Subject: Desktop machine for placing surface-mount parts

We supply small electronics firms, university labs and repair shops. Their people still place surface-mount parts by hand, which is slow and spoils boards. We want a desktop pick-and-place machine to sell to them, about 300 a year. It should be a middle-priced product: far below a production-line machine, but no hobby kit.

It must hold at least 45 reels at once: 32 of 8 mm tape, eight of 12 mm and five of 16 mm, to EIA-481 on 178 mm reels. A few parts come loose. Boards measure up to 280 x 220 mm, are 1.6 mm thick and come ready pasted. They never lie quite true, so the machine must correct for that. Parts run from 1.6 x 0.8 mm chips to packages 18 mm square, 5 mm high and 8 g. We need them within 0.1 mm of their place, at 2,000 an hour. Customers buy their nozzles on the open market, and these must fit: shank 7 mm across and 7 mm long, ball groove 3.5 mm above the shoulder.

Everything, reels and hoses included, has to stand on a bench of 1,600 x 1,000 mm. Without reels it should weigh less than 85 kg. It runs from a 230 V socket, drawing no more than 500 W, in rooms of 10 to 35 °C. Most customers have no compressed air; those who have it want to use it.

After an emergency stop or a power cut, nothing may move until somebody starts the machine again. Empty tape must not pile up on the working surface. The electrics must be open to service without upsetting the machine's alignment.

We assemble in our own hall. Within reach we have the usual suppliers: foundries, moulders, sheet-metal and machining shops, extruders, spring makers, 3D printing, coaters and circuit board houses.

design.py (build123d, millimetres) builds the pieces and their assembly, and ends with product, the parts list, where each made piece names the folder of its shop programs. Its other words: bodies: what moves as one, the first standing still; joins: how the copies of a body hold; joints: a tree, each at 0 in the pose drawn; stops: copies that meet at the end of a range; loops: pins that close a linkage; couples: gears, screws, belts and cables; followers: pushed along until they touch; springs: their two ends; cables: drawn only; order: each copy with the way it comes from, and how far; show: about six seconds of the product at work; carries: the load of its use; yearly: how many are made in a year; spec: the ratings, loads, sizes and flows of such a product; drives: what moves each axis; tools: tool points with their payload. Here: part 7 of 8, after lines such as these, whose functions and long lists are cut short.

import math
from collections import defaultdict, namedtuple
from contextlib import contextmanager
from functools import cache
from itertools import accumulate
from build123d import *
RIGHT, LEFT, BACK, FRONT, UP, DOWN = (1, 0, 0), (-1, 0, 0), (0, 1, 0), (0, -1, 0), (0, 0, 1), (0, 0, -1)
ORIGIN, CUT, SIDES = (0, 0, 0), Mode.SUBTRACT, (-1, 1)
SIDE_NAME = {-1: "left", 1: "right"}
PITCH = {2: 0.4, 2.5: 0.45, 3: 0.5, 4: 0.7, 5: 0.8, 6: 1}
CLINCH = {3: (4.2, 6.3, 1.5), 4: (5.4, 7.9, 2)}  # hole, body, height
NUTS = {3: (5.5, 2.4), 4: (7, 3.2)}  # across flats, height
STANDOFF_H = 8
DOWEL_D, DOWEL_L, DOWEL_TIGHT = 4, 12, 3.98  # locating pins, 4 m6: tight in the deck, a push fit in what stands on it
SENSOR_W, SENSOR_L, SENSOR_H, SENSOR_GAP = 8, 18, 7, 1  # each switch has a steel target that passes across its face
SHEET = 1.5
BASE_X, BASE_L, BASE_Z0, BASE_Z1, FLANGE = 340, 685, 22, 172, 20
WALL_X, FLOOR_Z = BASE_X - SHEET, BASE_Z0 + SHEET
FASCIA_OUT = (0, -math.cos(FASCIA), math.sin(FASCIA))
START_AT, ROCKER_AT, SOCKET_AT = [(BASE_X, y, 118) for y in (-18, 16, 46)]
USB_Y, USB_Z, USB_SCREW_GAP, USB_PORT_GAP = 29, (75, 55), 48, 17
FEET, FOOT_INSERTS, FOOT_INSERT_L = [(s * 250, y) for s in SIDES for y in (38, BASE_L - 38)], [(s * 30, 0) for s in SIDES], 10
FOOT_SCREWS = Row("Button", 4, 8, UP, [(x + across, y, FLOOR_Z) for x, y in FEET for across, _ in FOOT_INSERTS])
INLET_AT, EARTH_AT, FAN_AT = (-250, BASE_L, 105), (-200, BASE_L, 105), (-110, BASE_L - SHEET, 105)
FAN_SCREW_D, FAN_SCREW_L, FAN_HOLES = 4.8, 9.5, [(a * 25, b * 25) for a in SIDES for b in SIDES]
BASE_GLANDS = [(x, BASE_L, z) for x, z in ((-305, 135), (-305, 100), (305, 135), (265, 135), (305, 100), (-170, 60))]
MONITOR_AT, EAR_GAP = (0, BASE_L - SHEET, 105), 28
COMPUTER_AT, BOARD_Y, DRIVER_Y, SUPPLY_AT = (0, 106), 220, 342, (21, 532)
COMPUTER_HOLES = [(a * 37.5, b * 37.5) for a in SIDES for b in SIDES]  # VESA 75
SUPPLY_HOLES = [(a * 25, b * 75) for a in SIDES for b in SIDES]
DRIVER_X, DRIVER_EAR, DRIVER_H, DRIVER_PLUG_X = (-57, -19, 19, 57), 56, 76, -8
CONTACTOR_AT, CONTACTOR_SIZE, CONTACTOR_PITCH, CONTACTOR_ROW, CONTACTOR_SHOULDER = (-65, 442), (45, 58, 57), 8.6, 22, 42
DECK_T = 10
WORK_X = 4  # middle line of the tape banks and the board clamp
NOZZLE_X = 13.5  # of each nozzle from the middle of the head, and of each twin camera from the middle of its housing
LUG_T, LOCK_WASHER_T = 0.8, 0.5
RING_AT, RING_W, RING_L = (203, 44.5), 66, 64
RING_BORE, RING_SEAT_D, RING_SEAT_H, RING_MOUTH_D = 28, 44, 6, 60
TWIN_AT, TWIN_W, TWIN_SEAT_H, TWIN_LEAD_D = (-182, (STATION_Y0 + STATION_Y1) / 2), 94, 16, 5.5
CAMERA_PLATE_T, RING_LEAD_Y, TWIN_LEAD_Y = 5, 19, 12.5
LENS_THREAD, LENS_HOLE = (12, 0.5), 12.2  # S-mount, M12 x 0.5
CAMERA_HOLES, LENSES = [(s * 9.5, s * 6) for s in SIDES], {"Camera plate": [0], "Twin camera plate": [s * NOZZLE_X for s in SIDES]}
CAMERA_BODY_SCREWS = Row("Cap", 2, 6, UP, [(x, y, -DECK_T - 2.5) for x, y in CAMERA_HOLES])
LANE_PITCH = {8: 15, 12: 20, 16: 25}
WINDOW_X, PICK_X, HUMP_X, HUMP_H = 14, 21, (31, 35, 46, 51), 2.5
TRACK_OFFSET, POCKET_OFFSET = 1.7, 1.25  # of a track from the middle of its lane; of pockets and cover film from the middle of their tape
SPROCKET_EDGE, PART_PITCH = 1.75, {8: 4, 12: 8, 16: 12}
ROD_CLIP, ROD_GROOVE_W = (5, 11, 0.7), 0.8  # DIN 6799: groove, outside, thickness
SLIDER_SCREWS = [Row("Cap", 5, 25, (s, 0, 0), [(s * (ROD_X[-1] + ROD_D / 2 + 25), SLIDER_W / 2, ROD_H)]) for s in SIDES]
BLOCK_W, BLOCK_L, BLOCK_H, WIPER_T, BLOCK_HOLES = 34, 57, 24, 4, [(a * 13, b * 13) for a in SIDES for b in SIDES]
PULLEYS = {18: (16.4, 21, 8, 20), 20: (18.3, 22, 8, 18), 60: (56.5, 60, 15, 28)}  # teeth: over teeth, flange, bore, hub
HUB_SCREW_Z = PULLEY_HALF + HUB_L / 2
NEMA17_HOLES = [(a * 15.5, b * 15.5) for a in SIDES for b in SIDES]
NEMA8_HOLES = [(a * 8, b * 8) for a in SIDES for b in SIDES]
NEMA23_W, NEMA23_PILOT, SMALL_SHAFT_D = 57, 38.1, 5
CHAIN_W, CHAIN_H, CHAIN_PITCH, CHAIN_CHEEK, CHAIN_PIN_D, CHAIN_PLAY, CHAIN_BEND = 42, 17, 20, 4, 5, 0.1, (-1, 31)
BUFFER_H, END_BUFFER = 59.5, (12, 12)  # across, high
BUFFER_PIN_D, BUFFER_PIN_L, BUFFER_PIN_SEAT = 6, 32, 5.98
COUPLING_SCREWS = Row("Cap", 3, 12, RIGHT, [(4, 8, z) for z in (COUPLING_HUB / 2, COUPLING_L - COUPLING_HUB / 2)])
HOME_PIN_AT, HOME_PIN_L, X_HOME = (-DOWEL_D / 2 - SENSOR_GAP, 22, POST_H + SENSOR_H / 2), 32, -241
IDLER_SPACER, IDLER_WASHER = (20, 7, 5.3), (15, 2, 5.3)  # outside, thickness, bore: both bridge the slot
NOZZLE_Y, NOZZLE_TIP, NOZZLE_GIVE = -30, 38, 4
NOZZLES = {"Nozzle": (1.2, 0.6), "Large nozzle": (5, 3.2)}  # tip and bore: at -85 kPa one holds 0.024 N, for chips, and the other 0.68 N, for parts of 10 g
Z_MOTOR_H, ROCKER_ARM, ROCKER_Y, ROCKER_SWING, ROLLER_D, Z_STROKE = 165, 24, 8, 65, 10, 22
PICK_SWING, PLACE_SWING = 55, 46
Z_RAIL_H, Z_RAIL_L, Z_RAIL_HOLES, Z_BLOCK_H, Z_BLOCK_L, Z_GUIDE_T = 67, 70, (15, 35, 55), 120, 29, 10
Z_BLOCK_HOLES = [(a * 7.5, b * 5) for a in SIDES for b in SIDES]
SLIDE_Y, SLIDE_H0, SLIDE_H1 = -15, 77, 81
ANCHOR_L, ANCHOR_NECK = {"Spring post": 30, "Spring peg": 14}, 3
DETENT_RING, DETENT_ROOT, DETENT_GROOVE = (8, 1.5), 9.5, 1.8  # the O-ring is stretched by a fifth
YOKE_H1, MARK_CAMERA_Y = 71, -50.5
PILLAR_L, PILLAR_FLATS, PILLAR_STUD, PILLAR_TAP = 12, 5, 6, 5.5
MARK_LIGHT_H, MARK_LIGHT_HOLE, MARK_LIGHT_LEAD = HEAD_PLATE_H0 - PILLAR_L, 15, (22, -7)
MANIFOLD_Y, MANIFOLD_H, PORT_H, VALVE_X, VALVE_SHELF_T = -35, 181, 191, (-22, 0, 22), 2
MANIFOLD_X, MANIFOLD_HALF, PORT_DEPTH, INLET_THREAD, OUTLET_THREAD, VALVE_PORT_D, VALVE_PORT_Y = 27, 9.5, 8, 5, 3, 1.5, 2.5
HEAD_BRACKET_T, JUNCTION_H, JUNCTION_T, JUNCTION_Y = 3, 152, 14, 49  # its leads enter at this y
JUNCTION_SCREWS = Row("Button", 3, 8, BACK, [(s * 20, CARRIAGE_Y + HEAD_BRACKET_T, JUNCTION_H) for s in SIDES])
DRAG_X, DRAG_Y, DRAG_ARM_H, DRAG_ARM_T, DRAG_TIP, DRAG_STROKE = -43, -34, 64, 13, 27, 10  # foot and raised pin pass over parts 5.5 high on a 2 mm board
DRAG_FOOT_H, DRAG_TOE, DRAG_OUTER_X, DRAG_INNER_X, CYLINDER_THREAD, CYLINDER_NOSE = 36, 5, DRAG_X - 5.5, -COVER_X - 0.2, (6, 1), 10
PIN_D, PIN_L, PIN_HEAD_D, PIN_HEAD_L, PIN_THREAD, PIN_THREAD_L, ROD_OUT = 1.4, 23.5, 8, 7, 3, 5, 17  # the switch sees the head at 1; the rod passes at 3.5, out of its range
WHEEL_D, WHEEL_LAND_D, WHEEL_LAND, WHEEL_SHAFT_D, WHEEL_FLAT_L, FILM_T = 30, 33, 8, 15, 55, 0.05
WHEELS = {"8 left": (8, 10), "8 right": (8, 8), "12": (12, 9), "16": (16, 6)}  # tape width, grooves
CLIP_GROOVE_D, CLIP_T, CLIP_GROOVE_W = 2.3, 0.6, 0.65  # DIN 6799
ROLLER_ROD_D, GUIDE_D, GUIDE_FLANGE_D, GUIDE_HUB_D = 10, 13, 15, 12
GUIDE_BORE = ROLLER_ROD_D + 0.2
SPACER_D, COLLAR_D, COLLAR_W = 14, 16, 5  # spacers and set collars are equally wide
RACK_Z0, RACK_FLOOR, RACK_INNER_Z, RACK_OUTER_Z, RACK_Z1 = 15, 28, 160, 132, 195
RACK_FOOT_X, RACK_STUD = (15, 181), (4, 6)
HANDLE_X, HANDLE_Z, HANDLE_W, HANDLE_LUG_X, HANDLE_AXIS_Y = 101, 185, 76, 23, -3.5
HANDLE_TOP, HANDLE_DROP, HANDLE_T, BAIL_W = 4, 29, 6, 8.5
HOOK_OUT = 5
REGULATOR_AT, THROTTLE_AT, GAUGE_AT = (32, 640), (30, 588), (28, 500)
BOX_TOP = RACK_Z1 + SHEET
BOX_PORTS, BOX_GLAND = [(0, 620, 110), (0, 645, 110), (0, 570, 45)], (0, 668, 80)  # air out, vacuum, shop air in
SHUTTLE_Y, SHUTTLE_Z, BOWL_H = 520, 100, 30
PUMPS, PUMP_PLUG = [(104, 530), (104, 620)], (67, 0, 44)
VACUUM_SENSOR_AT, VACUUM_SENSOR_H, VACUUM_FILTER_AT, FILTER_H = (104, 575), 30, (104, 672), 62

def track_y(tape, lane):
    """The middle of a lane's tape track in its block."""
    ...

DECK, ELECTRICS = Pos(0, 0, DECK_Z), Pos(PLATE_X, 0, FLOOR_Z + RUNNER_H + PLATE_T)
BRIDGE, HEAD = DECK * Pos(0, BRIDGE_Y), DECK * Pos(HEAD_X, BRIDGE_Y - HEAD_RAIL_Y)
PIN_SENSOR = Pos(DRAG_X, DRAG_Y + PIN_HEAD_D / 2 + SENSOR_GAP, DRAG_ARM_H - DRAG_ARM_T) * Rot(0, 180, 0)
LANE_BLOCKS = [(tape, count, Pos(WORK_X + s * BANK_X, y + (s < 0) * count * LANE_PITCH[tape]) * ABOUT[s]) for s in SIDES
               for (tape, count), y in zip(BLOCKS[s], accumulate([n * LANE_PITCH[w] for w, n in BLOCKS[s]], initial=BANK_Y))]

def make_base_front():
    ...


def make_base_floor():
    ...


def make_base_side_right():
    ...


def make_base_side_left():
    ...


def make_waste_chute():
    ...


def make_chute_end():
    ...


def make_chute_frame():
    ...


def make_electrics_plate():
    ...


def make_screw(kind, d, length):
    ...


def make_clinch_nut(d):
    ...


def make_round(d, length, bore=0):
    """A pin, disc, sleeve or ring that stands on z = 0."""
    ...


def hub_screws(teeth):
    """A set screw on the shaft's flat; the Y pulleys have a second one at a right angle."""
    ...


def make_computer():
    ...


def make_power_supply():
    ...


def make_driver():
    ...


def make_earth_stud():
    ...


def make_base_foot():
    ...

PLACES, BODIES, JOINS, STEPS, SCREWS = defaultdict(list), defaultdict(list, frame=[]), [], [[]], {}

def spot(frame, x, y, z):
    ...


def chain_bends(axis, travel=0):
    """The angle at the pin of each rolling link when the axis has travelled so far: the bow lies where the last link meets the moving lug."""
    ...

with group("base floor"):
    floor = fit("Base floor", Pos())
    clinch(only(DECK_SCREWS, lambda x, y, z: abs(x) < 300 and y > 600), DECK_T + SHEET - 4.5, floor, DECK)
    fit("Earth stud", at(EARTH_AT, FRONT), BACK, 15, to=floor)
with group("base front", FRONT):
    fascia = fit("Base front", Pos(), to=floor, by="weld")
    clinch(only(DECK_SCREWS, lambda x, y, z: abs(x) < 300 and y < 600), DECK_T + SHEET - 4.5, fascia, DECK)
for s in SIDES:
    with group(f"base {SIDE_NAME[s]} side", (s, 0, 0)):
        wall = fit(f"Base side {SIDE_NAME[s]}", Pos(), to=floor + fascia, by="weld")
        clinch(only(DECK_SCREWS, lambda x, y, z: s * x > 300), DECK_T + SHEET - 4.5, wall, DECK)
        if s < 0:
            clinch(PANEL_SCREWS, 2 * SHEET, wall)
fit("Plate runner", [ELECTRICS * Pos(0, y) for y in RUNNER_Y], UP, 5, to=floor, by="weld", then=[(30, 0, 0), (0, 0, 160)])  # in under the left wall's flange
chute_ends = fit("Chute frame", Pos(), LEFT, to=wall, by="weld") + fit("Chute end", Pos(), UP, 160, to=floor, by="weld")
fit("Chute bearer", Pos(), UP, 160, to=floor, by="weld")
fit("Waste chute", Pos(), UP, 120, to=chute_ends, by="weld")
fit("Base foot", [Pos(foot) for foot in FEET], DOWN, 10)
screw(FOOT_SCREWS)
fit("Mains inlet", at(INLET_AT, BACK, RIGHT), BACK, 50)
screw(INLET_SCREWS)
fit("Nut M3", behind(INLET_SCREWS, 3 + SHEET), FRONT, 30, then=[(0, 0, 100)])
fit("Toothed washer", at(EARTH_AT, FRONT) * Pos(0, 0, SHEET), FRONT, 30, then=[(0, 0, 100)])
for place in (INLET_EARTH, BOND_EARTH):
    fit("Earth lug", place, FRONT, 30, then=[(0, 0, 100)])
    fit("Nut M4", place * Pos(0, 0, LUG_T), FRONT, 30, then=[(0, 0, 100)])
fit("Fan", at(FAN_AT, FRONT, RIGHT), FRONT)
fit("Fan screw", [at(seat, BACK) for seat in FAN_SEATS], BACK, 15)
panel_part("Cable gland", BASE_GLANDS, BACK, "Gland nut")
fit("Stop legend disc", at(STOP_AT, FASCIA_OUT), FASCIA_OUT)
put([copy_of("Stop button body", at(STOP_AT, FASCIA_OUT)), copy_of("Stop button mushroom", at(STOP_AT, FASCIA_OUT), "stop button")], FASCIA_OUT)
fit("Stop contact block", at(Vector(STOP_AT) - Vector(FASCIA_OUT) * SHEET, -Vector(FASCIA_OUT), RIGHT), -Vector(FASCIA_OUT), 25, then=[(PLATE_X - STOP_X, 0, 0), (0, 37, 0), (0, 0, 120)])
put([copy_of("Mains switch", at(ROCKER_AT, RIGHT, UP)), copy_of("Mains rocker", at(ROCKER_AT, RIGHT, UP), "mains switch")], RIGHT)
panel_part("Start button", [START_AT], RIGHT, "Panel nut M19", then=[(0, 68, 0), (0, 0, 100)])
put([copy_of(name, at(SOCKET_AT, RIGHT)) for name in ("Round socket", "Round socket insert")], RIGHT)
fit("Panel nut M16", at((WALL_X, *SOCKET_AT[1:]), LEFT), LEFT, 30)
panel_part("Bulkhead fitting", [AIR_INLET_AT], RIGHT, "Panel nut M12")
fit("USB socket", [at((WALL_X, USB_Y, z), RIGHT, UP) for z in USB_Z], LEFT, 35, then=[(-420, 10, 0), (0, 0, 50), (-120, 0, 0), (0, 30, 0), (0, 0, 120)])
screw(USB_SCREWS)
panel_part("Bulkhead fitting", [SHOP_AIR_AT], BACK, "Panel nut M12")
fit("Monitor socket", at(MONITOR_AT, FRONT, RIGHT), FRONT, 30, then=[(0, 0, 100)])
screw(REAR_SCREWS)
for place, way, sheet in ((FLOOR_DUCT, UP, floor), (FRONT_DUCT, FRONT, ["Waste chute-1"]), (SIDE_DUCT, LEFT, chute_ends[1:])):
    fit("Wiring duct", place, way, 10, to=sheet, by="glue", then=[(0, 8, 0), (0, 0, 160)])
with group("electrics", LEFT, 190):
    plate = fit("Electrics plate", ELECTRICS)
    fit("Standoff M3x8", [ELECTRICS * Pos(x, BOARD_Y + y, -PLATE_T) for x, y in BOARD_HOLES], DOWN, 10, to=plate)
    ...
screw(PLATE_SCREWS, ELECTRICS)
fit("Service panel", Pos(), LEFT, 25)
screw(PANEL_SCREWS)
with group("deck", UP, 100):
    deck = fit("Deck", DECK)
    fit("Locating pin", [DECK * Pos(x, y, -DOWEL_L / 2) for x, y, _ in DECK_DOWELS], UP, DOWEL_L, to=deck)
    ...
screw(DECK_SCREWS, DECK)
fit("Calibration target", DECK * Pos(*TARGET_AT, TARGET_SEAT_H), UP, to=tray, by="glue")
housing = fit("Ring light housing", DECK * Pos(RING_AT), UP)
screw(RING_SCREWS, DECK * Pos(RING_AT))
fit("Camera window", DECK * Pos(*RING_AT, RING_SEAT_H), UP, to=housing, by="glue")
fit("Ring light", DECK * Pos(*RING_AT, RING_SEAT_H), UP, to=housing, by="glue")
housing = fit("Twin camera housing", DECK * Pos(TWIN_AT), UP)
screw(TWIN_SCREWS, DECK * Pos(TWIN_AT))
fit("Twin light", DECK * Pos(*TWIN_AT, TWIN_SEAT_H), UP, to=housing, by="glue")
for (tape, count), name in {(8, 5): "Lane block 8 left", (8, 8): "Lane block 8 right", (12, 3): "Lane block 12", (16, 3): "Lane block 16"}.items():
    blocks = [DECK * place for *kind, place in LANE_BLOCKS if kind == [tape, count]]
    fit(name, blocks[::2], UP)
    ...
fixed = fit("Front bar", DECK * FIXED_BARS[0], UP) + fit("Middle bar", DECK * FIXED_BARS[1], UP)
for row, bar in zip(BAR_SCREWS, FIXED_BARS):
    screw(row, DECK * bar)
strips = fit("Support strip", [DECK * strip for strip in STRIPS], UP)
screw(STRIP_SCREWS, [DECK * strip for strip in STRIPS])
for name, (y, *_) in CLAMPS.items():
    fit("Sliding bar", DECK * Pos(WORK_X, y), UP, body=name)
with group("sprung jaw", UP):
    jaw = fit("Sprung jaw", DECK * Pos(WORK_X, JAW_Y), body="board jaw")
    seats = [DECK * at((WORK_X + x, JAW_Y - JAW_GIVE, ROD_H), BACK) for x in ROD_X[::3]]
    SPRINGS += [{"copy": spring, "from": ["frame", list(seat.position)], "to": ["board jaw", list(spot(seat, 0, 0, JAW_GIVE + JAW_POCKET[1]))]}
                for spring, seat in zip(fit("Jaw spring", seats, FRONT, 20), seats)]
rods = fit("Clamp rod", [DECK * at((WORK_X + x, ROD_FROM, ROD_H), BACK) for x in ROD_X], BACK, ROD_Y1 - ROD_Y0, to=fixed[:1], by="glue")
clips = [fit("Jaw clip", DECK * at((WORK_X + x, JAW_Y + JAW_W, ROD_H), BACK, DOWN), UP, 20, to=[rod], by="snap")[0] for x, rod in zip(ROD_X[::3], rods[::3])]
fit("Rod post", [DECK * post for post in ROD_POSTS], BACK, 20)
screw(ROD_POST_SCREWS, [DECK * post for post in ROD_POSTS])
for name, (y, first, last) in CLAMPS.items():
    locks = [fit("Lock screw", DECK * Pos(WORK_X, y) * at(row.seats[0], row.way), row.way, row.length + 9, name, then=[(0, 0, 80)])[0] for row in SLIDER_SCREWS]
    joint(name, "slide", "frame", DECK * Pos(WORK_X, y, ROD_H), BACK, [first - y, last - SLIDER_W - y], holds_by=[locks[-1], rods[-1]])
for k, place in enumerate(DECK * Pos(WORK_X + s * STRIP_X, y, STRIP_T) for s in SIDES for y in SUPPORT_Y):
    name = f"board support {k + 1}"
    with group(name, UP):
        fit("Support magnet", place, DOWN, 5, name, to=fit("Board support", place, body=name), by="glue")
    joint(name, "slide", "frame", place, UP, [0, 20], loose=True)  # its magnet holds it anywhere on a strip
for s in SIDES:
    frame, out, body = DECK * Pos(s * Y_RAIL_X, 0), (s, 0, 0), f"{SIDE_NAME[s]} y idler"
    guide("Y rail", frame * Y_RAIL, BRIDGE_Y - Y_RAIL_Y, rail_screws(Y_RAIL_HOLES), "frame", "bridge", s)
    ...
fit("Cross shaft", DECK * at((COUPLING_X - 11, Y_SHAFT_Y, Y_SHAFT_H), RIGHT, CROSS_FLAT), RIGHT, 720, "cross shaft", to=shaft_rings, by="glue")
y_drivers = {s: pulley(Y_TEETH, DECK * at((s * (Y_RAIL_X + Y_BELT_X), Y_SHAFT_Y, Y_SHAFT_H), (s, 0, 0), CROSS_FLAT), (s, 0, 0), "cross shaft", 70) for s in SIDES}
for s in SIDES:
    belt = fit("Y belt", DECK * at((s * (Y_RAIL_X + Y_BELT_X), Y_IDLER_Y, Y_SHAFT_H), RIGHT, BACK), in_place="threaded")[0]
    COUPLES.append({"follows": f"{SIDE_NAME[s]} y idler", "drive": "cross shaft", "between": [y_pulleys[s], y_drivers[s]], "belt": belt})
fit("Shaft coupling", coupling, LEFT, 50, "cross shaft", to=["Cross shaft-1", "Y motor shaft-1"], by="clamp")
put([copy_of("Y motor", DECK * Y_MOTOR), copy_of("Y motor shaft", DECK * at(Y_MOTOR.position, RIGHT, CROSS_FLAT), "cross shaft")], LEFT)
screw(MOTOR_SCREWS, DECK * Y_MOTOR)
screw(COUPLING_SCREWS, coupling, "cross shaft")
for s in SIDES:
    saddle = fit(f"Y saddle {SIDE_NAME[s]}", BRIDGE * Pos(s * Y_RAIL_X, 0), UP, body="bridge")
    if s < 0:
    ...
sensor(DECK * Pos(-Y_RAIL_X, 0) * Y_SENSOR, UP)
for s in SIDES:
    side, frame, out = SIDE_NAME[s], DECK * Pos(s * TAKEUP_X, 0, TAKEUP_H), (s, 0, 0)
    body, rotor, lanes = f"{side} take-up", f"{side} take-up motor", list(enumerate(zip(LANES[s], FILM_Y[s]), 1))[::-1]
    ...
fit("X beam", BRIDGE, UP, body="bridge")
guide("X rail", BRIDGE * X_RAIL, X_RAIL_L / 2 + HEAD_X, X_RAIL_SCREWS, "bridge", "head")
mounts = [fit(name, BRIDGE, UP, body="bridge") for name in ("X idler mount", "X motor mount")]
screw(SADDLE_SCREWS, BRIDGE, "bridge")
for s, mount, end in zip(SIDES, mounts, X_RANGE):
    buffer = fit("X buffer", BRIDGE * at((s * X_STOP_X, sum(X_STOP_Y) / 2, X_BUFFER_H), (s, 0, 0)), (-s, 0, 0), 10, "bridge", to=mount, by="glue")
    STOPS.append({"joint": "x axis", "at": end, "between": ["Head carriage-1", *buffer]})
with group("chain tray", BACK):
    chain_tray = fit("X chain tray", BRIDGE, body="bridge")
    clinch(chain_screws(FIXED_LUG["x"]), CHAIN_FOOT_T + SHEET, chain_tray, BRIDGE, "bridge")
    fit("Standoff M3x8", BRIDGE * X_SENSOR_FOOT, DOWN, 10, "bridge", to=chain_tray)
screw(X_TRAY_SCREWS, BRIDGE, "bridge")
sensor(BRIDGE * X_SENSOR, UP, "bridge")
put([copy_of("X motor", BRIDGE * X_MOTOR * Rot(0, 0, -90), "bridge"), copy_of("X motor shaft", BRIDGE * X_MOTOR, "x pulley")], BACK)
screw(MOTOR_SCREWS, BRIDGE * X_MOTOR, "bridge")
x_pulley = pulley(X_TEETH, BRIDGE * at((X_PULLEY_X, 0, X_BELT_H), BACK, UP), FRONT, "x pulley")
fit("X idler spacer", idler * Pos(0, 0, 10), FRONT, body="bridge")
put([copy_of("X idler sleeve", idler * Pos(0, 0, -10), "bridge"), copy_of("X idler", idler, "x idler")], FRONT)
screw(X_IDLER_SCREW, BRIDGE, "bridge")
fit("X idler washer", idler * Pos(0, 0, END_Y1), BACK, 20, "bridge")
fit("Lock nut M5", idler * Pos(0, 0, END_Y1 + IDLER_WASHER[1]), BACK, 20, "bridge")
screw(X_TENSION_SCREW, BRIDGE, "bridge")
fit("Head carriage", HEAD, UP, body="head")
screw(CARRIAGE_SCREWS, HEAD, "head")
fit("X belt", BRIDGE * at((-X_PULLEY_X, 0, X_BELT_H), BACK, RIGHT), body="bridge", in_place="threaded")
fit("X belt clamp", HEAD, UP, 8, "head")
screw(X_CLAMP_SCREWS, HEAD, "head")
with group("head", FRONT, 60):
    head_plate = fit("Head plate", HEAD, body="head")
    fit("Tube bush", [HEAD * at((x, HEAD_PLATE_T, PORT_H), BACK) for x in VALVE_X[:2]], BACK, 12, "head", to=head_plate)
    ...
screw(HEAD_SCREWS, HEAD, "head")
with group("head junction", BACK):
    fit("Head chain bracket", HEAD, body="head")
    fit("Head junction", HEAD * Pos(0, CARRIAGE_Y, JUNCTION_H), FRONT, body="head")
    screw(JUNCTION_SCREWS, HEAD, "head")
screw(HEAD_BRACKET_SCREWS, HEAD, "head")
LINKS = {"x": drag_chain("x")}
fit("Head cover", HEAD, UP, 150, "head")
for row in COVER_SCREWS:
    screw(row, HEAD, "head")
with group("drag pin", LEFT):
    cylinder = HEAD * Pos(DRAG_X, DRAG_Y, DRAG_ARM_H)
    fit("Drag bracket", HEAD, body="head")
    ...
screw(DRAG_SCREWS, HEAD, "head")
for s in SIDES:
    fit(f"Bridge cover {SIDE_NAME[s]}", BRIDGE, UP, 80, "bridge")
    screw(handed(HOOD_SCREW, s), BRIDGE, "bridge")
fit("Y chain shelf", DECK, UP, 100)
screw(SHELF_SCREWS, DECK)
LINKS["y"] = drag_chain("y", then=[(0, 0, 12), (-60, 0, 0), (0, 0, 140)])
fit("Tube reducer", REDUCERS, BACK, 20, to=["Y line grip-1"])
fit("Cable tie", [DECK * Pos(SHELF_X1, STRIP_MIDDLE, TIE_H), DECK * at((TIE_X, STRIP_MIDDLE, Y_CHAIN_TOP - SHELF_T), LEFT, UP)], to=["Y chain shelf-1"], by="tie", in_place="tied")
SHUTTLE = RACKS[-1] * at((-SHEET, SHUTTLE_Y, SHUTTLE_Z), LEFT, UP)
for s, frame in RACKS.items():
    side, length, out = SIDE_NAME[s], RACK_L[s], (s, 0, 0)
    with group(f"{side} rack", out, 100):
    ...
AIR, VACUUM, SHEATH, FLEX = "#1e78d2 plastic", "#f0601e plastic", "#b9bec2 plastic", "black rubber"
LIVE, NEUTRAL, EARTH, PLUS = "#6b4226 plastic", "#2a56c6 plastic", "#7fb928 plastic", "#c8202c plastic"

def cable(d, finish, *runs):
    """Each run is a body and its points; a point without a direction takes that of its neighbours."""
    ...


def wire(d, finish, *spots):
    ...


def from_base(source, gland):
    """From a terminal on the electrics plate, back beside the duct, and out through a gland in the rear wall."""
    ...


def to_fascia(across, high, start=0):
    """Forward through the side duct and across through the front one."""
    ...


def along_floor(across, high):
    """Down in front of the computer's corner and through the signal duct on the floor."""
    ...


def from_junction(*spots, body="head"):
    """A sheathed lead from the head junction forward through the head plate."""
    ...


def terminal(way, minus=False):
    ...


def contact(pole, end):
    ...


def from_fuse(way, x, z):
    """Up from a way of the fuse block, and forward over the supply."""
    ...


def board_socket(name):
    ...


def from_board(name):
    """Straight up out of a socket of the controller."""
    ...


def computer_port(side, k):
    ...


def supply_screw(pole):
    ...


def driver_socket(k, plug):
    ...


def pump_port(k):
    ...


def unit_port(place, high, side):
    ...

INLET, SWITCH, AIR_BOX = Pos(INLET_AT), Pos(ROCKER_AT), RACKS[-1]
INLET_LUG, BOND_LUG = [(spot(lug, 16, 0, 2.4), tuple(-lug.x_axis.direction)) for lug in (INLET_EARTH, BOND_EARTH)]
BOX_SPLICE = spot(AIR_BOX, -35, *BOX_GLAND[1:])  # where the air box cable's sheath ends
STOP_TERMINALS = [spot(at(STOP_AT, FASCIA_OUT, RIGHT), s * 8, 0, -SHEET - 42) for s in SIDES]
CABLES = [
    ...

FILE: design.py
    cable(3, FLEX, ("head", (spot(HEAD, -24, JUNCTION_Y, JUNCTION_H), LEFT), (spot(HEAD, -21, 34, Z_MOTOR_H), RIGHT))),
    *[from_junction((spot(HEAD, x, MANIFOLD_Y + 4.5, MANIFOLD_H - 24), FRONT)) for x in VALVE_X],
    *[from_junction((spot(HEAD, s * 4, -21, 142), DOWN), (spot(HEAD, s * 5, -38, 132), FRONT), (spot(HEAD, s * 7, -52, 125), DOWN),
                    (spot(HEAD, s * (NOZZLE_X - 7), NOZZLE_Y - 6, SLIDE_H1 + 30), DOWN), body=f"{SIDE_NAME[s]} lift") for s in SIDES],
    from_junction((spot(HEAD, 0, -24, 140), DOWN), (spot(HEAD, 0, MARK_CAMERA_Y, YOKE_H1 + 36), DOWN)),
    from_junction((spot(HEAD, 0, -24, 142), LEFT), (spot(HEAD, -30, -30, 122), DOWN), (spot(HEAD, -30, -5, 90), DOWN), (spot(HEAD, -24, -5, 67), DOWN),
                  (spot(HEAD, -31, -12, 56), (-0.5, -0.7, -0.5)), (spot(HEAD, -33, -20, 50), (-0.2, -0.5, -0.8)), (spot(HEAD * PIN_SENSOR, -SENSOR_W / 2, 8, 4), LEFT)),
    from_junction((spot(HEAD, 22, -24, 150), DOWN), (spot(HEAD, 30, -30, 122), DOWN), (spot(HEAD, 30, -5, 90), DOWN), (spot(HEAD, *MARK_LIGHT_LEAD, 67), DOWN),
                  (spot(HEAD, *MARK_LIGHT_LEAD, MARK_LIGHT_H), DOWN)),
    # mains
    *[wire(2.8, core, (spot(INLET, s * 7, -45, -4), FRONT), *to_fascia(-12, 9 + 2 * s), ((280, 16 + s * 5, 100), RIGHT), (spot(SWITCH, -22, s * 5, -8), RIGHT)) for s, core in zip(SIDES, (LIVE, NEUTRAL))],
    *[wire(2.8, core, (supply_screw(pole), UP), *to_fascia(-7, 9 + 2 * s), ((280, 16 + s * 5, 95), RIGHT), (spot(SWITCH, -22, s * 5, 8), RIGHT))
      for s, core, pole in zip(SIDES, (LIVE, NEUTRAL), ("live", "neutral"))],
    wire(2.8, EARTH, (spot(DECK_EARTH, 16, 0, LOCK_WASHER_T + 2.4), RIGHT), ((-182, 650, 130), DOWN), ((-178, 664, 80), BACK), BOND_LUG),
    wire(2.8, EARTH, (spot(INLET, 0, -45, 6), FRONT), (-215, 640, 80), INLET_LUG),
    wire(2.8, EARTH, (supply_screw("earth"), UP), BOND_LUG),
    # 24 V. Every two-core cable has its minus core on the 0 V screw of its own way, but is drawn to the plus screw only
    *[wire(3.5, core, (supply_screw(pole), UP), (spot(ELECTRICS, x, 600, 50), FRONT), (end, DOWN))
      for core, pole, x, end in ((PLUS, "plus", -40, terminal("direct feed")), (FLEX, "minus", -24, terminal("direct feed", True)), (FLEX, "spare minus", -16, terminal("switched feed", True)))],
    wire(3.5, PLUS, (supply_screw("spare plus"), UP), (spot(ELECTRICS, -32, 590, 58), FRONT), (spot(ELECTRICS, -78, 495, 64), FRONT), (contact("first", 1), DOWN)),
    wire(3.5, PLUS, (contact("second", 1), UP), (spot(ELECTRICS, -72, 490, 58), BACK), (terminal("switched feed"), DOWN)),
    *[wire(5, FLEX, *from_fuse(f"driver {k + 1}", 12 * k - 30, 62), (spot(Pos(driver_socket(k, "supply")), 0, 18, 18), FRONT), (driver_socket(k, "supply"), DOWN)) for k in range(len(DRIVER_X))],
    *[wire(5, FLEX, *from_fuse(way, lane, 52), *[(spot(ELECTRICS, x, DRIVER_Y + s * DRIVER_EAR, DRIVER_H), FRONT) for s in (1, -1)], (end, DOWN))
      for way, lane, x, end in (("computer", -28, -39, computer_port(1, 0)), ("controller", -34, -45, board_socket("supply")), ("power stages", 18, 32, board_socket("stop")))],
    wire(4, FLEX, (terminal("fan"), UP), ((-285, 655, 72), RIGHT), ((-190, 652, 66), RIGHT), (spot(Pos(FAN_AT), -30, -8, -15), RIGHT)),
    # stop circuit; the start button's two cores lie across the holding contact
    *[wire(2.2, PLUS, (start, UP), (spot(ELECTRICS, 0, 510 + 5 * k, 86), RIGHT), *to_fascia(5, 10 + 5 * k), (end, FASCIA_OUT))
      for k, (start, end) in enumerate(zip((contact("holding", 1), terminal("stop circuit")), STOP_TERMINALS))],
    wire(4, FLEX, (contact("holding", -1), UP), *[(spot(ELECTRICS, -51, y, 84), FRONT) for y in (DRIVER_Y + 40, COMPUTER_AT[1])], ((-195, 23, 100), RIGHT), *along_floor(12, 5),
         (spot(Pos(START_AT), -28, 0, 0), RIGHT)),
    wire(1.4, PLUS, (contact("holding", -1), UP), (spot(Pos(contact("coil", -1)), -CONTACTOR_PITCH / 2, 0, 6), RIGHT), (contact("coil", -1), DOWN)),
    wire(2.2, FLEX, (contact("coil", 1), UP), (spot(ELECTRICS, -46, 485, 52), BACK), (terminal("stop circuit", True), DOWN)),
    # signals
    *[wire(4, SHEATH, *from_board(f"driver {k + 1}"), (spot(ELECTRICS, x + DRIVER_PLUG_X, DRIVER_Y - 61, DRIVER_H), UP), (spot(Pos(driver_socket(k, "signal")), 0, -13, 13), BACK),
           (driver_socket(k, "signal"), DOWN)) for k, x in enumerate(DRIVER_X)],
    wire(4, FLEX, *from_board("computer"), (spot(Pos(computer_port(1, 2)), -4, 14, 32), FRONT), (computer_port(1, 2), DOWN)),
    wire(5, FLEX, (computer_port(1, 3), UP), ((-223, 200, 150), BACK), ((-223, 570, 150), BACK), ((-150, 605, 150), RIGHT), ((-45, 605, 120), RIGHT), (spot(Pos(MONITOR_AT), 0, -28, 0), BACK)),
    *[wire(4, FLEX, (computer_port(-1, k), UP), (spot(DECK, TWIN_AT[0] + s * NOZZLE_X, TWIN_AT[1], -DECK_T - CAMERA_PLATE_T - 30), UP)) for k, s in enumerate(SIDES, 3)],
    wire(4, FLEX, (computer_port(-1, 5), UP), ((-196, 64, 88), UP), ((-178, 42, 102), RIGHT), *along_floor(-6, 5), ((240, 42, 60), UP), (spot(DECK, *RING_AT, -DECK_T - CAMERA_PLATE_T - 30), UP)),
    *[wire(5, FLEX, (computer_port(-1, k + 1), UP), ((-195, USB_Y + 6 * k, 108), RIGHT), *along_floor(6 - 6 * k, 5), ((WALL_X - 28, USB_Y, z), RIGHT)) for k, z in enumerate(USB_Z)],
    wire(4, SHEATH, *from_board("socket"), ((-215, 90, 114), FRONT), *along_floor(-12, 5), ((285, 48, 80), UP), (spot(Pos(SOCKET_AT), -12, 0, 0), RIGHT)),
    wire(3, FLEX, *from_board("ring light"), ((-205, 90, 119), FRONT), *along_floor(-12, 11), ((232, 48, 60), UP), ((228, 48, 125), UP), spot(DECK, RING_AT[0] + 18, RING_AT[1] + RING_LEAD_Y + 3, -38),
         *[(spot(DECK, RING_AT[0], RING_AT[1] + RING_LEAD_Y, z), UP) for z in (-20, RING_SEAT_H)]),
    wire(2.8, FLEX, *from_board("twin light"), *[(spot(DECK, TWIN_AT[0], TWIN_AT[1] + TWIN_LEAD_Y + y, z), UP) for y, z in ((6, -45), (0, -DECK_T), (0, TWIN_SEAT_H))]),
    # air box
    cable(6, FLEX, from_base(board_socket("air box"), BASE_GLANDS[5]), ("frame", ((-330, 745, 30), LEFT), (spot(AIR_BOX, 25, *BOX_GLAND[1:]), LEFT), (BOX_SPLICE, LEFT))),
    *[wire(4, FLEX, (BOX_SPLICE, LEFT), (spot(AIR_BOX, -104, 651, 80), LEFT), (spot(AIR_BOX, -172, 651, z), LEFT),
           *[(spot(AIR_BOX, -188, turn + 15, z), FRONT) for turn in dict.fromkeys((PUMPS[1][1], y))], (spot(AIR_BOX, -x - reach, y, z), RIGHT))
      for (x, y), reach, z in (*[(pump, PUMP_PLUG[0], RACK_FLOOR + SHEET + PUMP_PLUG[2]) for pump in PUMPS], (VACUUM_SENSOR_AT, 20, RACK_FLOOR + 16))],
    wire(6, AIR, pump_port(0), (spot(AIR_BOX, -44, SHUTTLE_Y + 10, 155), RIGHT), (spot(SHUTTLE, 27, 0, 13), DOWN)),
    wire(6, AIR, (spot(AIR_BOX, -14, *BOX_PORTS[2][1:]), LEFT), (spot(AIR_BOX, -34, SHUTTLE_Y + 28, 42), FRONT), (spot(SHUTTLE, -27, 0, 13), UP)),
    wire(6, AIR, (spot(SHUTTLE, 0, 17, 13), BACK), spot(AIR_BOX, -55, 580, 135), spot(AIR_BOX, -82, 620, 170), (spot(AIR_BOX, -REGULATOR_AT[0] - 18, REGULATOR_AT[1], BOX_TOP - 22), RIGHT)),
    wire(6, AIR, (spot(AIR_BOX, -REGULATOR_AT[0], REGULATOR_AT[1] - 18, BOX_TOP - 18), FRONT), (spot(AIR_BOX, -THROTTLE_AT[0], THROTTLE_AT[1] + 5, BOX_TOP - 18), FRONT)),
    wire(4, AIR, (spot(AIR_BOX, -REGULATOR_AT[0] - 10, REGULATOR_AT[1] - 18, BOX_TOP - 32), FRONT), (spot(AIR_BOX, -42, 530, BOX_TOP - 32), FRONT), (spot(AIR_BOX, -GAUGE_AT[0], GAUGE_AT[1], BOX_TOP - 14), UP)),
    wire(6, AIR, (spot(AIR_BOX, -THROTTLE_AT[0], THROTTLE_AT[1], BOX_TOP - 24), DOWN), (spot(AIR_BOX, -14, *BOX_PORTS[0][1:]), RIGHT)),
    wire(6, VACUUM, (spot(AIR_BOX, -14, *BOX_PORTS[1][1:]), LEFT), (spot(AIR_BOX, -65, 665, 125), LEFT), (unit_port(VACUUM_FILTER_AT, FILTER_H, 1), DOWN)),
    wire(6, VACUUM, (unit_port(VACUUM_FILTER_AT, FILTER_H, -1), UP), (spot(AIR_BOX, -116, 622, 140), FRONT), (unit_port(VACUUM_SENSOR_AT, VACUUM_SENSOR_H, -1), DOWN)),
    wire(6, VACUUM, pump_port(1), (spot(AIR_BOX, -92, 605, 146), FRONT), (unit_port(VACUUM_SENSOR_AT, 80, 1), DOWN), (unit_port(VACUUM_SENSOR_AT, VACUUM_SENSOR_H, 1), DOWN)),
]

GREY, COVER_GREY, BLACK, WHITE, ANODISED_BLACK = "#565c64 paint", "#2f3238 plastic", "black plastic", "#f3f3f0 plastic", "#1d1e21 anodised"
ALUMINIUM, STAINLESS = "aluminium 6061-T6", "stainless steel 304"


def made(material, finish, *names):
    return {name: {"folder": name.lower().replace("-", "").replace(" ", "_"), "material": material, "finish": finish} for name in names}


def both(*names):
    return [f"{name} {side}" for name in names for side in SIDE_NAME.values()]


def widths(*names):
    return [f"{name} {tape}" for name in names for tape in LANE_PITCH]


def bought(what, material, finish, grams=None, threads=()):
    return {"bought": what, "material": material, "finish": finish, **({"grams": grams} if grams else {}), **({"threads": list(threads)} if threads else {})}


def thread(d, start, end, pitch=None, male=False):
    return {"male": male, "d": d, "pitch": pitch or PITCH[d], "from": list(start), "to": list(end)}


def tapped(d, holes, z0, z1):
    return [thread(d, (x, y, z0), (x, y, z1)) for x, y in holes]


def coaxial(d, pitch, z0, z1, male=True):
    return [thread(d, (0, 0, z0), (0, 0, z1), pitch, male)]


def motor_pair(name, what, grams, threads=(), shaft_threads=()):
    return {name: bought(what, "steel", "#232428 paint", grams, threads), f"{name} shaft": bought(what, "steel", "steel", threads=shaft_threads)}


GUIDE_15, GUIDE_9 = "linear guide, low profile size 15", "miniature linear guide size 9"
REGULATOR, THROTTLE = "panel filter regulator with water trap and locking knob, 1 MPa in, 0.05 to 0.4 MPa out", "panel needle valve for 6 mm tube"
STOP_BUTTON, MAINS_SWITCH, ROUND_SOCKET = "emergency stop button 22 mm, twist to release", "rocker switch 250 V 16 A, two poles", "circular panel connector 16 mm, 4 poles"
CYLINDER, HANDLE, GAUGE, IDLER = "air cylinder 6 x 10, spring return", "folding handle 76 mm", "pressure gauge 40 mm, 0 to 1 MPa", "idler pulley HTD 3M 20T with ball bearings"
PIECES = {
    **made("steel DC01", GREY, "Base front", "Base floor", "Service panel", "Chute bearer", "Chute frame", *both("Base side", "Rack inner sheet", "Rack outer sheet"),
           "Rack end", "Rack hook end", "Air box end", "Air box partition", "Air box cover"),
    **made("steel DC01", "#1b1c1f paint", "Waste chute", "Chute end", "Y chain shelf"),
    **made("mild steel S235", GREY, "Grid rest", "Plate runner"),
    **made("FR4", "green plastic", "Controller board"),
    **made("FR4", BLACK, "Mark light"),
    **made("FR4", WHITE, "Twin light"),
    **made(ALUMINIUM, "aluminium", "Deck", "Camera plate", "Twin camera plate", "Front bar", "Sprung jaw", "Middle bar", "Sliding bar", "Rod post", *both("Y beam", "Y saddle", "Nozzle slide"),
           "Y motor mount", "Y belt clamp", "Y belt tensioner", "X beam", "X motor mount", "X idler mount", "X belt clamp", "Rocker", "Valve manifold", "Take-up motor mount"),
    **made(ALUMINIUM, ANODISED_BLACK, "Ring light housing", "Twin camera housing", "Chip tray", *both("Lane block 8"), "Lane block 12", "Lane block 16",
           "Head plate", "Head carriage", "Camera yoke", "Drag bracket"),
    **made("aluminium 5052-H32", "aluminium", "X chain tray", "Valve shelf", "Electrics plate"),
    **made(STAINLESS, "stainless steel", *both("Take-up cheek", "Roller axle", "Finger comb"), "Divider rod", "Tie rod", "Roller rod", "Film rod", "Film rod hanger", "Clamp rod", "Finger pivot", "Finger bar", "Head chain bracket"),
    **{name: {**cover, "flexible": True} for name, cover in made("stainless spring steel 301", "blackened steel", *widths("Tape cover")).items()},
    **made(STAINLESS, GREY, *both("Grid strip")),
    **made("stainless steel 303", "stainless steel", "Cross shaft", "Y idler shaft", "Take-up shaft", "Board support", *widths("Pinch roller")),
    **made("stainless steel 430", "stainless steel", "Support strip"),
    **made("spring steel", "steel", "Return spring", "Jaw spring"),
    **made("spring steel", "brass", "Finger spring"),
    **made("brass C360", "brass", "Nozzle holder"),
    **made("acetal (POM)", WHITE, *[f"Film wheel {name}" for name in WHEELS], *widths("Guide roller", "Finger", "Finger block", "Reel roller")),
    **made("ABS", COVER_GREY, "Head cover", *both("Bridge cover")),
    **made("phosphor bronze", "blackened bronze", "Drag pin guide"),
    **{name: {**pin, "threads": coaxial(PIN_THREAD, None, PIN_L, PIN_L - PIN_THREAD_L, male=False)} for name, pin in made("tool steel O1", "steel", "Drag pin").items()},
    **SCREWS,
    **{f"Clinch nut M{d}": {"bought": f"CLINCH M{d}"} for d in CLINCH},
    **{f"Nut M{d}": {"bought": f"ISO4032 M{d}"} for d in NUTS},
    "Lock nut M5": {"bought": "ISO7040 M5"},
    "Dowel pin 3x14": {"bought": "ISO2338 3x14"},
    "E-clip": {"bought": f"DIN6799 {CLIP_GROOVE_D}"},
    "Jaw clip": {"bought": f"DIN6799 {ROD_CLIP[0]}"},
    "Lock screw": bought("socket head thrust screw M5x25 with brass tip", STAINLESS, "stainless steel", threads=coaxial(SLIDER_SCREWS[0].d, None, 0, -SLIDER_SCREWS[0].length)),
    **{name: bought(f"grooved pin with neck DIN 1469 C 3x{length}", "steel", "steel") for name, length in ANCHOR_L.items()},
    "Locating pin": {"bought": f"ISO2338 {DOWEL_D}x{DOWEL_L}"},
    "Home pin": {"bought": f"ISO2338 {DOWEL_D}x{HOME_PIN_L}"},
    "Light pillar": bought(f"hexagon pillar M3 x {PILLAR_L}, male and female", "brass", "brass", threads=coaxial(3, None, 0, -PILLAR_STUD) + coaxial(3, None, PILLAR_L, PILLAR_L - PILLAR_TAP, False)),
    "Fan screw": {"bought": f"TAPPING {FAN_SCREW_D}x{FAN_SCREW_L}"},
    "Standoff M3x8": {"bought": "STANDOFF M3x8"},
    "Earth stud": {"bought": "STUD M4x12"},
    **dict.fromkeys(("Front buffer", "X buffer"), bought("stop buffer {} x {}, polyurethane 80 Shore A".format(*END_BUFFER), "rubber PU", "black rubber")),
    "Rear buffer": bought("buffer sleeve 24 x 6 x 20, polyurethane 80 Shore A", "rubber PU", "black rubber"),
    "Buffer pin": bought(f"hardened dowel pin ISO 8734 {BUFFER_PIN_D} m6 x {BUFFER_PIN_L}", "steel", "steel"),
    "Z buffer": bought("buffer sleeve 7 x 3 x 6, polyurethane 80 Shore A", "rubber PU", "black rubber"),
    "Support magnet": {"bought": "MAGNET 8x3"},
    "Detent ball": {"bought": "BALL 2"},
    "Detent ring": bought("O-ring {} x {}, NBR 70, drawn as stretched".format(*DETENT_RING), "rubber NBR", "black rubber"),
    "Nozzle seal": {"bought": "ORING 7x1"},
    "Rocker roller": {"bought": "BEARING 623"},
    "Cable gland": {"bought": "GLAND M16"},
    **{f"Bearing F688 {race} ring": bought("flanged ball bearing F688ZZ", "steel", "steel") for race in ("inner", "outer")},
    "Gland nut": bought("lock nut M16x1.5", "PA6", BLACK, threads=coaxial(16, 1.5, 0, 5, False)),
    **{f"Panel nut M{d}": bought(f"panel nut M{d}x1", "brass", "chrome", threads=coaxial(d, 1, 0, 3, False)) for d in (12, 16, 19)},
    "Roller spacer": bought(f"nylon spacer {GUIDE_BORE} x {SPACER_D} x {COLLAR_W}", "PA6", BLACK),
    "Collar": bought(f"set collar for a {ROLLER_ROD_D} mm shaft, {COLLAR_W} wide, M3", "steel", "stainless steel", threads=[thread(3, (COLLAR_D / 2, 0, 0), (ROLLER_ROD_D / 2, 0, 0))]),
    "Y rail": bought(GUIDE_15, "steel", "steel"),
    "X rail": bought(GUIDE_15, "steel", "steel"),
    "Guide block": bought(GUIDE_15, "steel", "steel", 150, tapped(4, BLOCK_HOLES, BLOCK_H, BLOCK_H - 6)),
    "Guide wiper": bought(GUIDE_15, "acetal (POM)", "#c22636 plastic"),
    "Rail plug": bought("rail hole cap C3", "PA6", "#5fb894 plastic"),
    "Z rail": bought(GUIDE_9, "steel", "steel"),
    "Z block": bought(GUIDE_9, "steel", "steel", 16, tapped(3, Z_BLOCK_HOLES, Z_GUIDE_T, Z_GUIDE_T - 3.6)),
    **{f"Pulley {teeth}T": bought(f"timing pulley HTD 3M {teeth}T for a 15 mm belt", "aluminium", ANODISED_BLACK if teeth == 20 else "aluminium",
                                   threads=[thread(row.d, *[Vector(row.way) * d / 2 + (0, 0, HUB_SCREW_Z) for d in (hub, bore)]) for row in hub_screws(teeth)])
       for teeth, (_, _, bore, hub) in PULLEYS.items()},
    "X idler spacer": bought("spacer ring {} x {}, bore {}".format(*IDLER_SPACER), "steel", "zinc steel"),
    "X idler washer": bought("heavy washer DIN 7349 5.3", "steel", "zinc steel"),
    "X idler": bought(IDLER, "aluminium", "aluminium"),
    "X idler sleeve": bought(IDLER, "steel", "steel"),
    **{name: bought(f"timing belt HTD {length}-3M-15", "rubber", "black rubber") for name, length in (("X belt", 1320), ("Take-up belt", 384))},
    "Y belt": bought("open timing belt HTD 3M-15, cut to 1293", "rubber", "black rubber"),
    "Shaft coupling": bought("disc coupling 28 x 25 with clamp hubs, bores 8, 2.5 N m", "aluminium", "aluminium",
                             threads=[thread(COUPLING_SCREWS.d, (-0.5, y, z), (-9, y, z)) for _, y, z in COUPLING_SCREWS.seats]),
    **motor_pair("Y motor", "closed-loop stepper motor NEMA 23, 2 N m, 24 V 4 A", 1150),
    **motor_pair("X motor", "closed-loop stepper motor NEMA 23, 0.9 N m, 24 V 3 A", 750),
    **motor_pair("Take-up motor", "stepper motor NEMA 23, 1.9 N m, 24 V 2.8 A", 1000),
    **motor_pair("Z motor", "stepper motor NEMA 17 with index encoder, 0.3 N m, 24 V 1.3 A", 220, tapped(3, NEMA17_HOLES, 0, -4.5)),
    **motor_pair("Turn motor", "hollow shaft stepper motor NEMA 8, 0.018 N m, 24 V 0.6 A", 55, tapped(2, NEMA8_HOLES, 0, -3), coaxial(SMALL_SHAFT_D, None, -31, -36)),
    **dict.fromkeys(("X chain run", "Y chain run", "Chain link", "Chain lug"), bought("drag chain 14 x 34 R38, pitch 20, with locking end lugs", "PA6", "#202124 plastic")),
    **{name: bought(f"pick-up nozzle {d}/{bore} with sprung tip, 7 mm shank", "steel", "blackened steel") for size, (d, bore) in NOZZLES.items() for name in (size, f"{size} tip")},
    "Air swivel": bought("rotary push-in fitting M5 for 2 mm tube", "brass", "chrome", threads=coaxial(SMALL_SHAFT_D, None, 0, 5, False)),
    "Hook sleeve": bought(f"spacer sleeve 3.2 x 4.5 x {HOOK_OUT}", STAINLESS, "stainless steel"),
    "Tube bush": bought("flanged nylon bush 6.4 x 7.5 x 8", "PA6", WHITE),
    "Hose barb": bought("barb fitting M5 for 4 mm tube", "brass", "chrome", threads=coaxial(INLET_THREAD, None, 0, -4)),
    "Elbow barb": bought("barb elbow M3 for 4 mm tube", "brass", "chrome", threads=coaxial(OUTLET_THREAD, None, 0, -3)),
    "Push-in elbow": bought("push-in elbow M3 for 2 mm tube", "brass", "chrome", threads=coaxial(OUTLET_THREAD, None, 0, -3)),
    "Tube reducer": bought("barbed reducer from 6 x 4 to 4 x 2.5 tube", "brass", "chrome"),
    **dict.fromkeys(("X line grip", "Y line grip"), bought("honeycomb strain relief insert for a drag chain 14 x 34", "TPE", "black rubber")),
    "Solenoid valve": bought("solenoid valve 3/2, 10 mm, 24 V 1 W", "PA6", BLACK, 12),
    "Drag cylinder": bought(CYLINDER, "brass", "chrome", threads=coaxial(*CYLINDER_THREAD, 0, -CYLINDER_NOSE)),
    "Drag cylinder rod": bought(CYLINDER, "steel", "steel", threads=coaxial(PIN_THREAD, None, -CYLINDER_NOSE, -ROD_OUT)),
    "Part camera": bought("USB camera with M12 lens, 5 V 1 W", "aluminium", BLACK, 45, tapped(CAMERA_BODY_SCREWS.d, CAMERA_HOLES, 0, -5)),
    "Mark camera": bought("miniature USB camera with M12 lens, 5 V 1 W", "aluminium", BLACK, 20, coaxial(*LENS_THREAD, 0, 10)),
    "Lens lock ring": bought("knurled lock ring M12x0.5", "aluminium", ANODISED_BLACK, threads=coaxial(*LENS_THREAD, 0, 3, False)),
    "Ring light": bought("LED ring light 44 mm, red, 24 V 2 W", "PC", "#c8281e plastic"),
    "Camera window": bought("glass window 32 x 1.5", "glass", "clear"),
    "Calibration target": bought("opal glass calibration target 17 x 1.5", "glass", WHITE),
    "Air pump": bought("diaphragm air pump 24 V 20 W with relief valve, 0.5 MPa, push-in ports for 6 mm tube", "aluminium", "#34363a paint", 620),
    "Vacuum pump": bought("diaphragm vacuum pump 24 V 12 W, -85 kPa, push-in ports for 6 mm tube", "aluminium", "#34363a paint", 560),
    "Silencer": bought("plug-in filter silencer with 6 mm stem", "HDPE", WHITE),
    "Vacuum filter": bought("vacuum filter 10 micron with bowl, for 6 mm tube", "PC", "clear", 30),
    "Vacuum sensor": bought("in-line vacuum sensor, 0 to -100 kPa, 24 V, output 1 to 5 V", "PA6", BLACK, 20),
    "Shuttle valve": bought("shuttle valve for 6 mm tube", "aluminium", "aluminium", 35, tapped(3, [(s * EAR_GAP / 2, 0) for s in SIDES], 0, 6)),
    "Pressure regulator": bought(REGULATOR, "PA6", BLACK, 100, coaxial(26, 1.5, 0, 8)),
    "Regulator knob": bought(REGULATOR, "PA6", BLACK),
    "Regulator ring": bought("ring nut M26x1.5", "PA6", "#d0202a plastic", threads=coaxial(26, 1.5, 0, 6, False)),
    "Throttle valve": bought(THROTTLE, "brass", "chrome", threads=coaxial(12, 1, 0, -8)),
    "Throttle knob": bought(THROTTLE, "PA6", BLACK),
    "Pressure gauge": bought(GAUGE, "steel", BLACK, 45, coaxial(12, 1, 0, -14)),
    "Pressure gauge dial": bought(GAUGE, "aluminium", WHITE),
    "Bulkhead fitting": bought("bulkhead push-in fitting for 6 mm tube", "brass", "chrome", threads=coaxial(12, 1, 0, -14)),
    "Stop button body": bought(STOP_BUTTON, "PA6", "#e89a20 plastic", threads=coaxial(22, 1, -1, -18)),
    "Stop button mushroom": bought(STOP_BUTTON, "PA6", "#d8202e plastic"),
    "Stop contact block": bought("contact block 2 NC 24 V, 10 A each, with mounting collar", "PA6", BLACK, threads=coaxial(22, 1, 0, 18, False)),
    "Stop legend disc": bought("yellow legend disc 60 mm", "ABS", "#f6dc28 plastic"),
    "Mains switch": bought(MAINS_SWITCH, "PA6", BLACK),
    "Mains rocker": bought(MAINS_SWITCH, "PC", "#c8141e plastic"),
    "Start button": bought("push button 19 mm, 24 V", "steel", "stainless steel", 25, coaxial(19, 1, 0, -12)),
    "Round socket": bought(ROUND_SOCKET, "zinc", "chrome", threads=coaxial(16, 1, 0, -10)),
    "Round socket insert": bought(ROUND_SOCKET, "PA6", BLACK),
    "USB socket": bought("double USB A panel socket", "PVC", "#1a2438 plastic", threads=tapped(3, [(0, s * USB_SCREW_GAP / 2) for s in SIDES], 0, -6)),
    "Monitor socket": bought("HDMI panel socket", "PVC", BLACK, threads=tapped(3, [(s * EAR_GAP / 2, 0) for s in SIDES], 0, 6)),
    "Wiring duct": bought("self-adhesive slotted wiring duct 40 x 25 with lid", "PVC", "#9aa0a6 plastic"),
    "Mains inlet": bought("mains inlet C14 with filter and fuse, 250 V 3 A", "PA6", BLACK, 60),
    "Fan": bought("fan 60 x 15, 24 V 2 W", "PA6", BLACK, 35),
    "Computer": bought("fanless mini computer 24 V 15 W", "aluminium", BLACK, 650, tapped(4, COMPUTER_HOLES, 0, 5)),
    "Power supply": bought("power supply 230 V to 24 V 350 W", "aluminium", "aluminium", 760, tapped(4, SUPPLY_HOLES, 0, 5)),
    "Stepper driver": bought("stepper driver with encoder input, 24 V 4 A", "aluminium", BLACK, 280),
    "Fuse block": bought("blade fuse block 32 V 30 A with split bus, 0 V bar and screw terminals; 9 mini fuses: 5 of 5 A, 2 of 2 A, 2 of 1 A", "PA6", BLACK, 130),
    "Contactor": bought("mini contactor, 3 poles of 20 A DC-1 at 24 V and a holding contact, coil 24 V 3 W with suppressor", "PA6", "#d8d9d4 plastic", 220),
    "Inrush limiter": bought("NTC inrush limiter 22 mm, 1 ohm, 20 A", "ceramic", BLACK, 7),
    "Head junction": bought("plug-in terminal block, 28 poles", "PA6", "#3c9a50 plastic", threads=[thread(3, (x, 0, 0), (x, -6, 0)) for x, _, _ in JUNCTION_SCREWS.seats]),
    "Toothed washer": bought("toothed lock washer DIN 6797 A4.3", "steel", "zinc steel"),
    "Earth lug": bought("ring terminal M4", "brass", "zinc steel"),
    "Proximity switch": bought("inductive proximity switch 8 x 7 x 18, range 2.5 mm, 24 V", "PA6", BLACK),
    "Cable tie": bought("cable tie 3.6 x 150", "PA6", BLACK),

    "Base foot": bought("rubber machine pad 100 x 50 x 22 with two steel inserts M4", "rubber", "black rubber", threads=tapped(FOOT_SCREWS.d, FOOT_INSERTS, BASE_Z0, BASE_Z0 - FOOT_INSERT_L)),
    "Rack foot": bought("rubber foot 24 x 15 with steel stud M4", "rubber", "black rubber", threads=coaxial(RACK_STUD[0], None, RACK_Z0, RACK_Z0 + RACK_STUD[1])),
    "Handle plate": bought(HANDLE, STAINLESS, "stainless steel", threads=[thread(3, (s * HANDLE_LUG_X, 0, 0), (s * HANDLE_LUG_X, 1 - HANDLE_T, 0)) for s in SIDES]),
    "Handle bail": bought(HANDLE, STAINLESS, "stainless steel"),
}


def over(target, x, y):
    """The gantry's axes when a point of the head stands over a target."""
    return {"x axis": target[0] - HEAD.position.X - x, "y axis": target[1] - HEAD.position.Y - y}


def feed_and_pick(side, block, seconds):
    """The drag pin draws a block's first tape on by one pocket while its film is taken up, and that side's nozzle takes the part."""
    tape, _, place = LANE_BLOCKS[block]
    middle, holes = track_y(tape, 0), track_y(tape, 0) - tape / 2 + SPROCKET_EDGE
    end, film = WINDOW_X + 1, round(math.degrees((PART_PITCH[tape] + 1) / (WHEEL_D / 2)))  # the wheels turn only 1 mm more than the tape moves
    return [(over(spot(place, end + PART_PITCH[tape], holes, 0), DRAG_X, DRAG_Y), seconds), ({"drag pin": -DRAG_STROKE}, 0.15),
            ({**over(spot(place, end, holes, 0), DRAG_X, DRAG_Y), f"{SIDE_NAME[side]} take-up": film}, 0.25), ({"drag pin": 0}, 0.15),
            (over(spot(place, PICK_X, middle + POCKET_OFFSET, 0), side * NOZZLE_X, NOZZLE_Y), 0.2), ({"z rocker": side * PICK_SWING}, 0.2), ({"z rocker": 0}, 0.15)]


def with_chains(moves):
    """Splits the gantry's moves into steps of one link, in which the drag chains roll along."""
    pose, steps = defaultdict(float), []
    for move, seconds in moves:
        axes = [axis for axis in LINKS if f"{axis} axis" in move]
        count = max([1] + [math.ceil(abs(move[f"{axis} axis"] - pose[f"{axis} axis"]) / (2 * CHAIN_PITCH)) for axis in axes])
        for k in range(1, count + 1):
            here = {name: pose[name] + (end - pose[name]) * k / count for name, end in move.items()}
            for axis in axes:
                bends = list(zip(LINKS[axis], chain_bends(axis, here[f"{axis} axis"]), chain_bends(axis)))
                here.update({body: bend - drawn for (body, _), bend, drawn in bends[:1] + bends[2:-2] + bends[-1:]})
            steps.append({"move": {name: round(value, 2) for name, value in here.items()}, "seconds": round(seconds / count, 3), "steady": count > 1})
        pose.update(move)
    return steps


WORK_CYCLE = [
    *feed_and_pick(-1, block=3, seconds=0.7),
    *feed_and_pick(1, block=8, seconds=0.8),
    (over(TWIN_AT, 0, NOZZLE_Y), 0.8),  # the cameras measure both parts
    ({"left nozzle": 180, "right nozzle": -90}, 0.3),
    (over((WORK_X, 260), 0, NOZZLE_Y), 0.5),
    ({"z rocker": -PLACE_SWING}, 0.2),  # and they are set down, one after the other
    ({"z rocker": 0}, 0.15),  # the rocker comes to rest in the middle, so each slide lands softly
    ({"z rocker": PLACE_SWING}, 0.2),
    ({"z rocker": 0}, 0.15),
    ({"x axis": 0, "y axis": 0, "left nozzle": 0, "right nozzle": 0}, 0.7),
]

if __name__ == "__main__":
    assembly = Compound(children=[
        *[place * make_base_floor() for place in PLACES["Base floor"]],  # Base floor
        *[place * make_clinch_nut(4) for place in PLACES["Clinch nut M4"]],  # Clinch nut M4
        *[place * make_earth_stud() for place in PLACES["Earth stud"]],  # Earth stud
        *[place * make_round(4.2, STANDOFF_H, 3) for place in PLACES["Standoff M3x8"]],  # Standoff M3x8
        *[place * make_base_front() for place in PLACES["Base front"]],  # Base front
        *[place * make_base_side_left() for place in PLACES["Base side left"]],  # Base side left
        *[place * make_base_side_right() for place in PLACES["Base side right"]],  # Base side right
        *[place * make_chute_frame() for place in PLACES["Chute frame"]],  # Chute frame
        *[place * make_chute_end() for place in PLACES["Chute end"]],  # Chute end
        *[place * make_waste_chute() for place in PLACES["Waste chute"]],  # Waste chute
        *[place * make_base_foot() for place in PLACES["Base foot"]],  # Base foot
        *[place * make_screw("Cap", 4, 10) for place in PLACES["Cap screw M4x10"]],  # Cap screw M4x10
        *[place * make_electrics_plate() for place in PLACES["Electrics plate"]],  # Electrics plate
        *[place * make_computer() for place in PLACES["Computer"]],  # Computer
        *[place * make_power_supply() for place in PLACES["Power supply"]],  # Power supply
        *[place * make_screw("Button", 4, 6) for place in PLACES["Button screw M4x6"]],  # Button screw M4x6
        *[place * make_driver() for place in PLACES["Stepper driver"]],  # Stepper driver
        *[place * make_screw("Pan", 3, 6) for place in PLACES["Pan screw M3x6"]],  # Pan screw M3x6
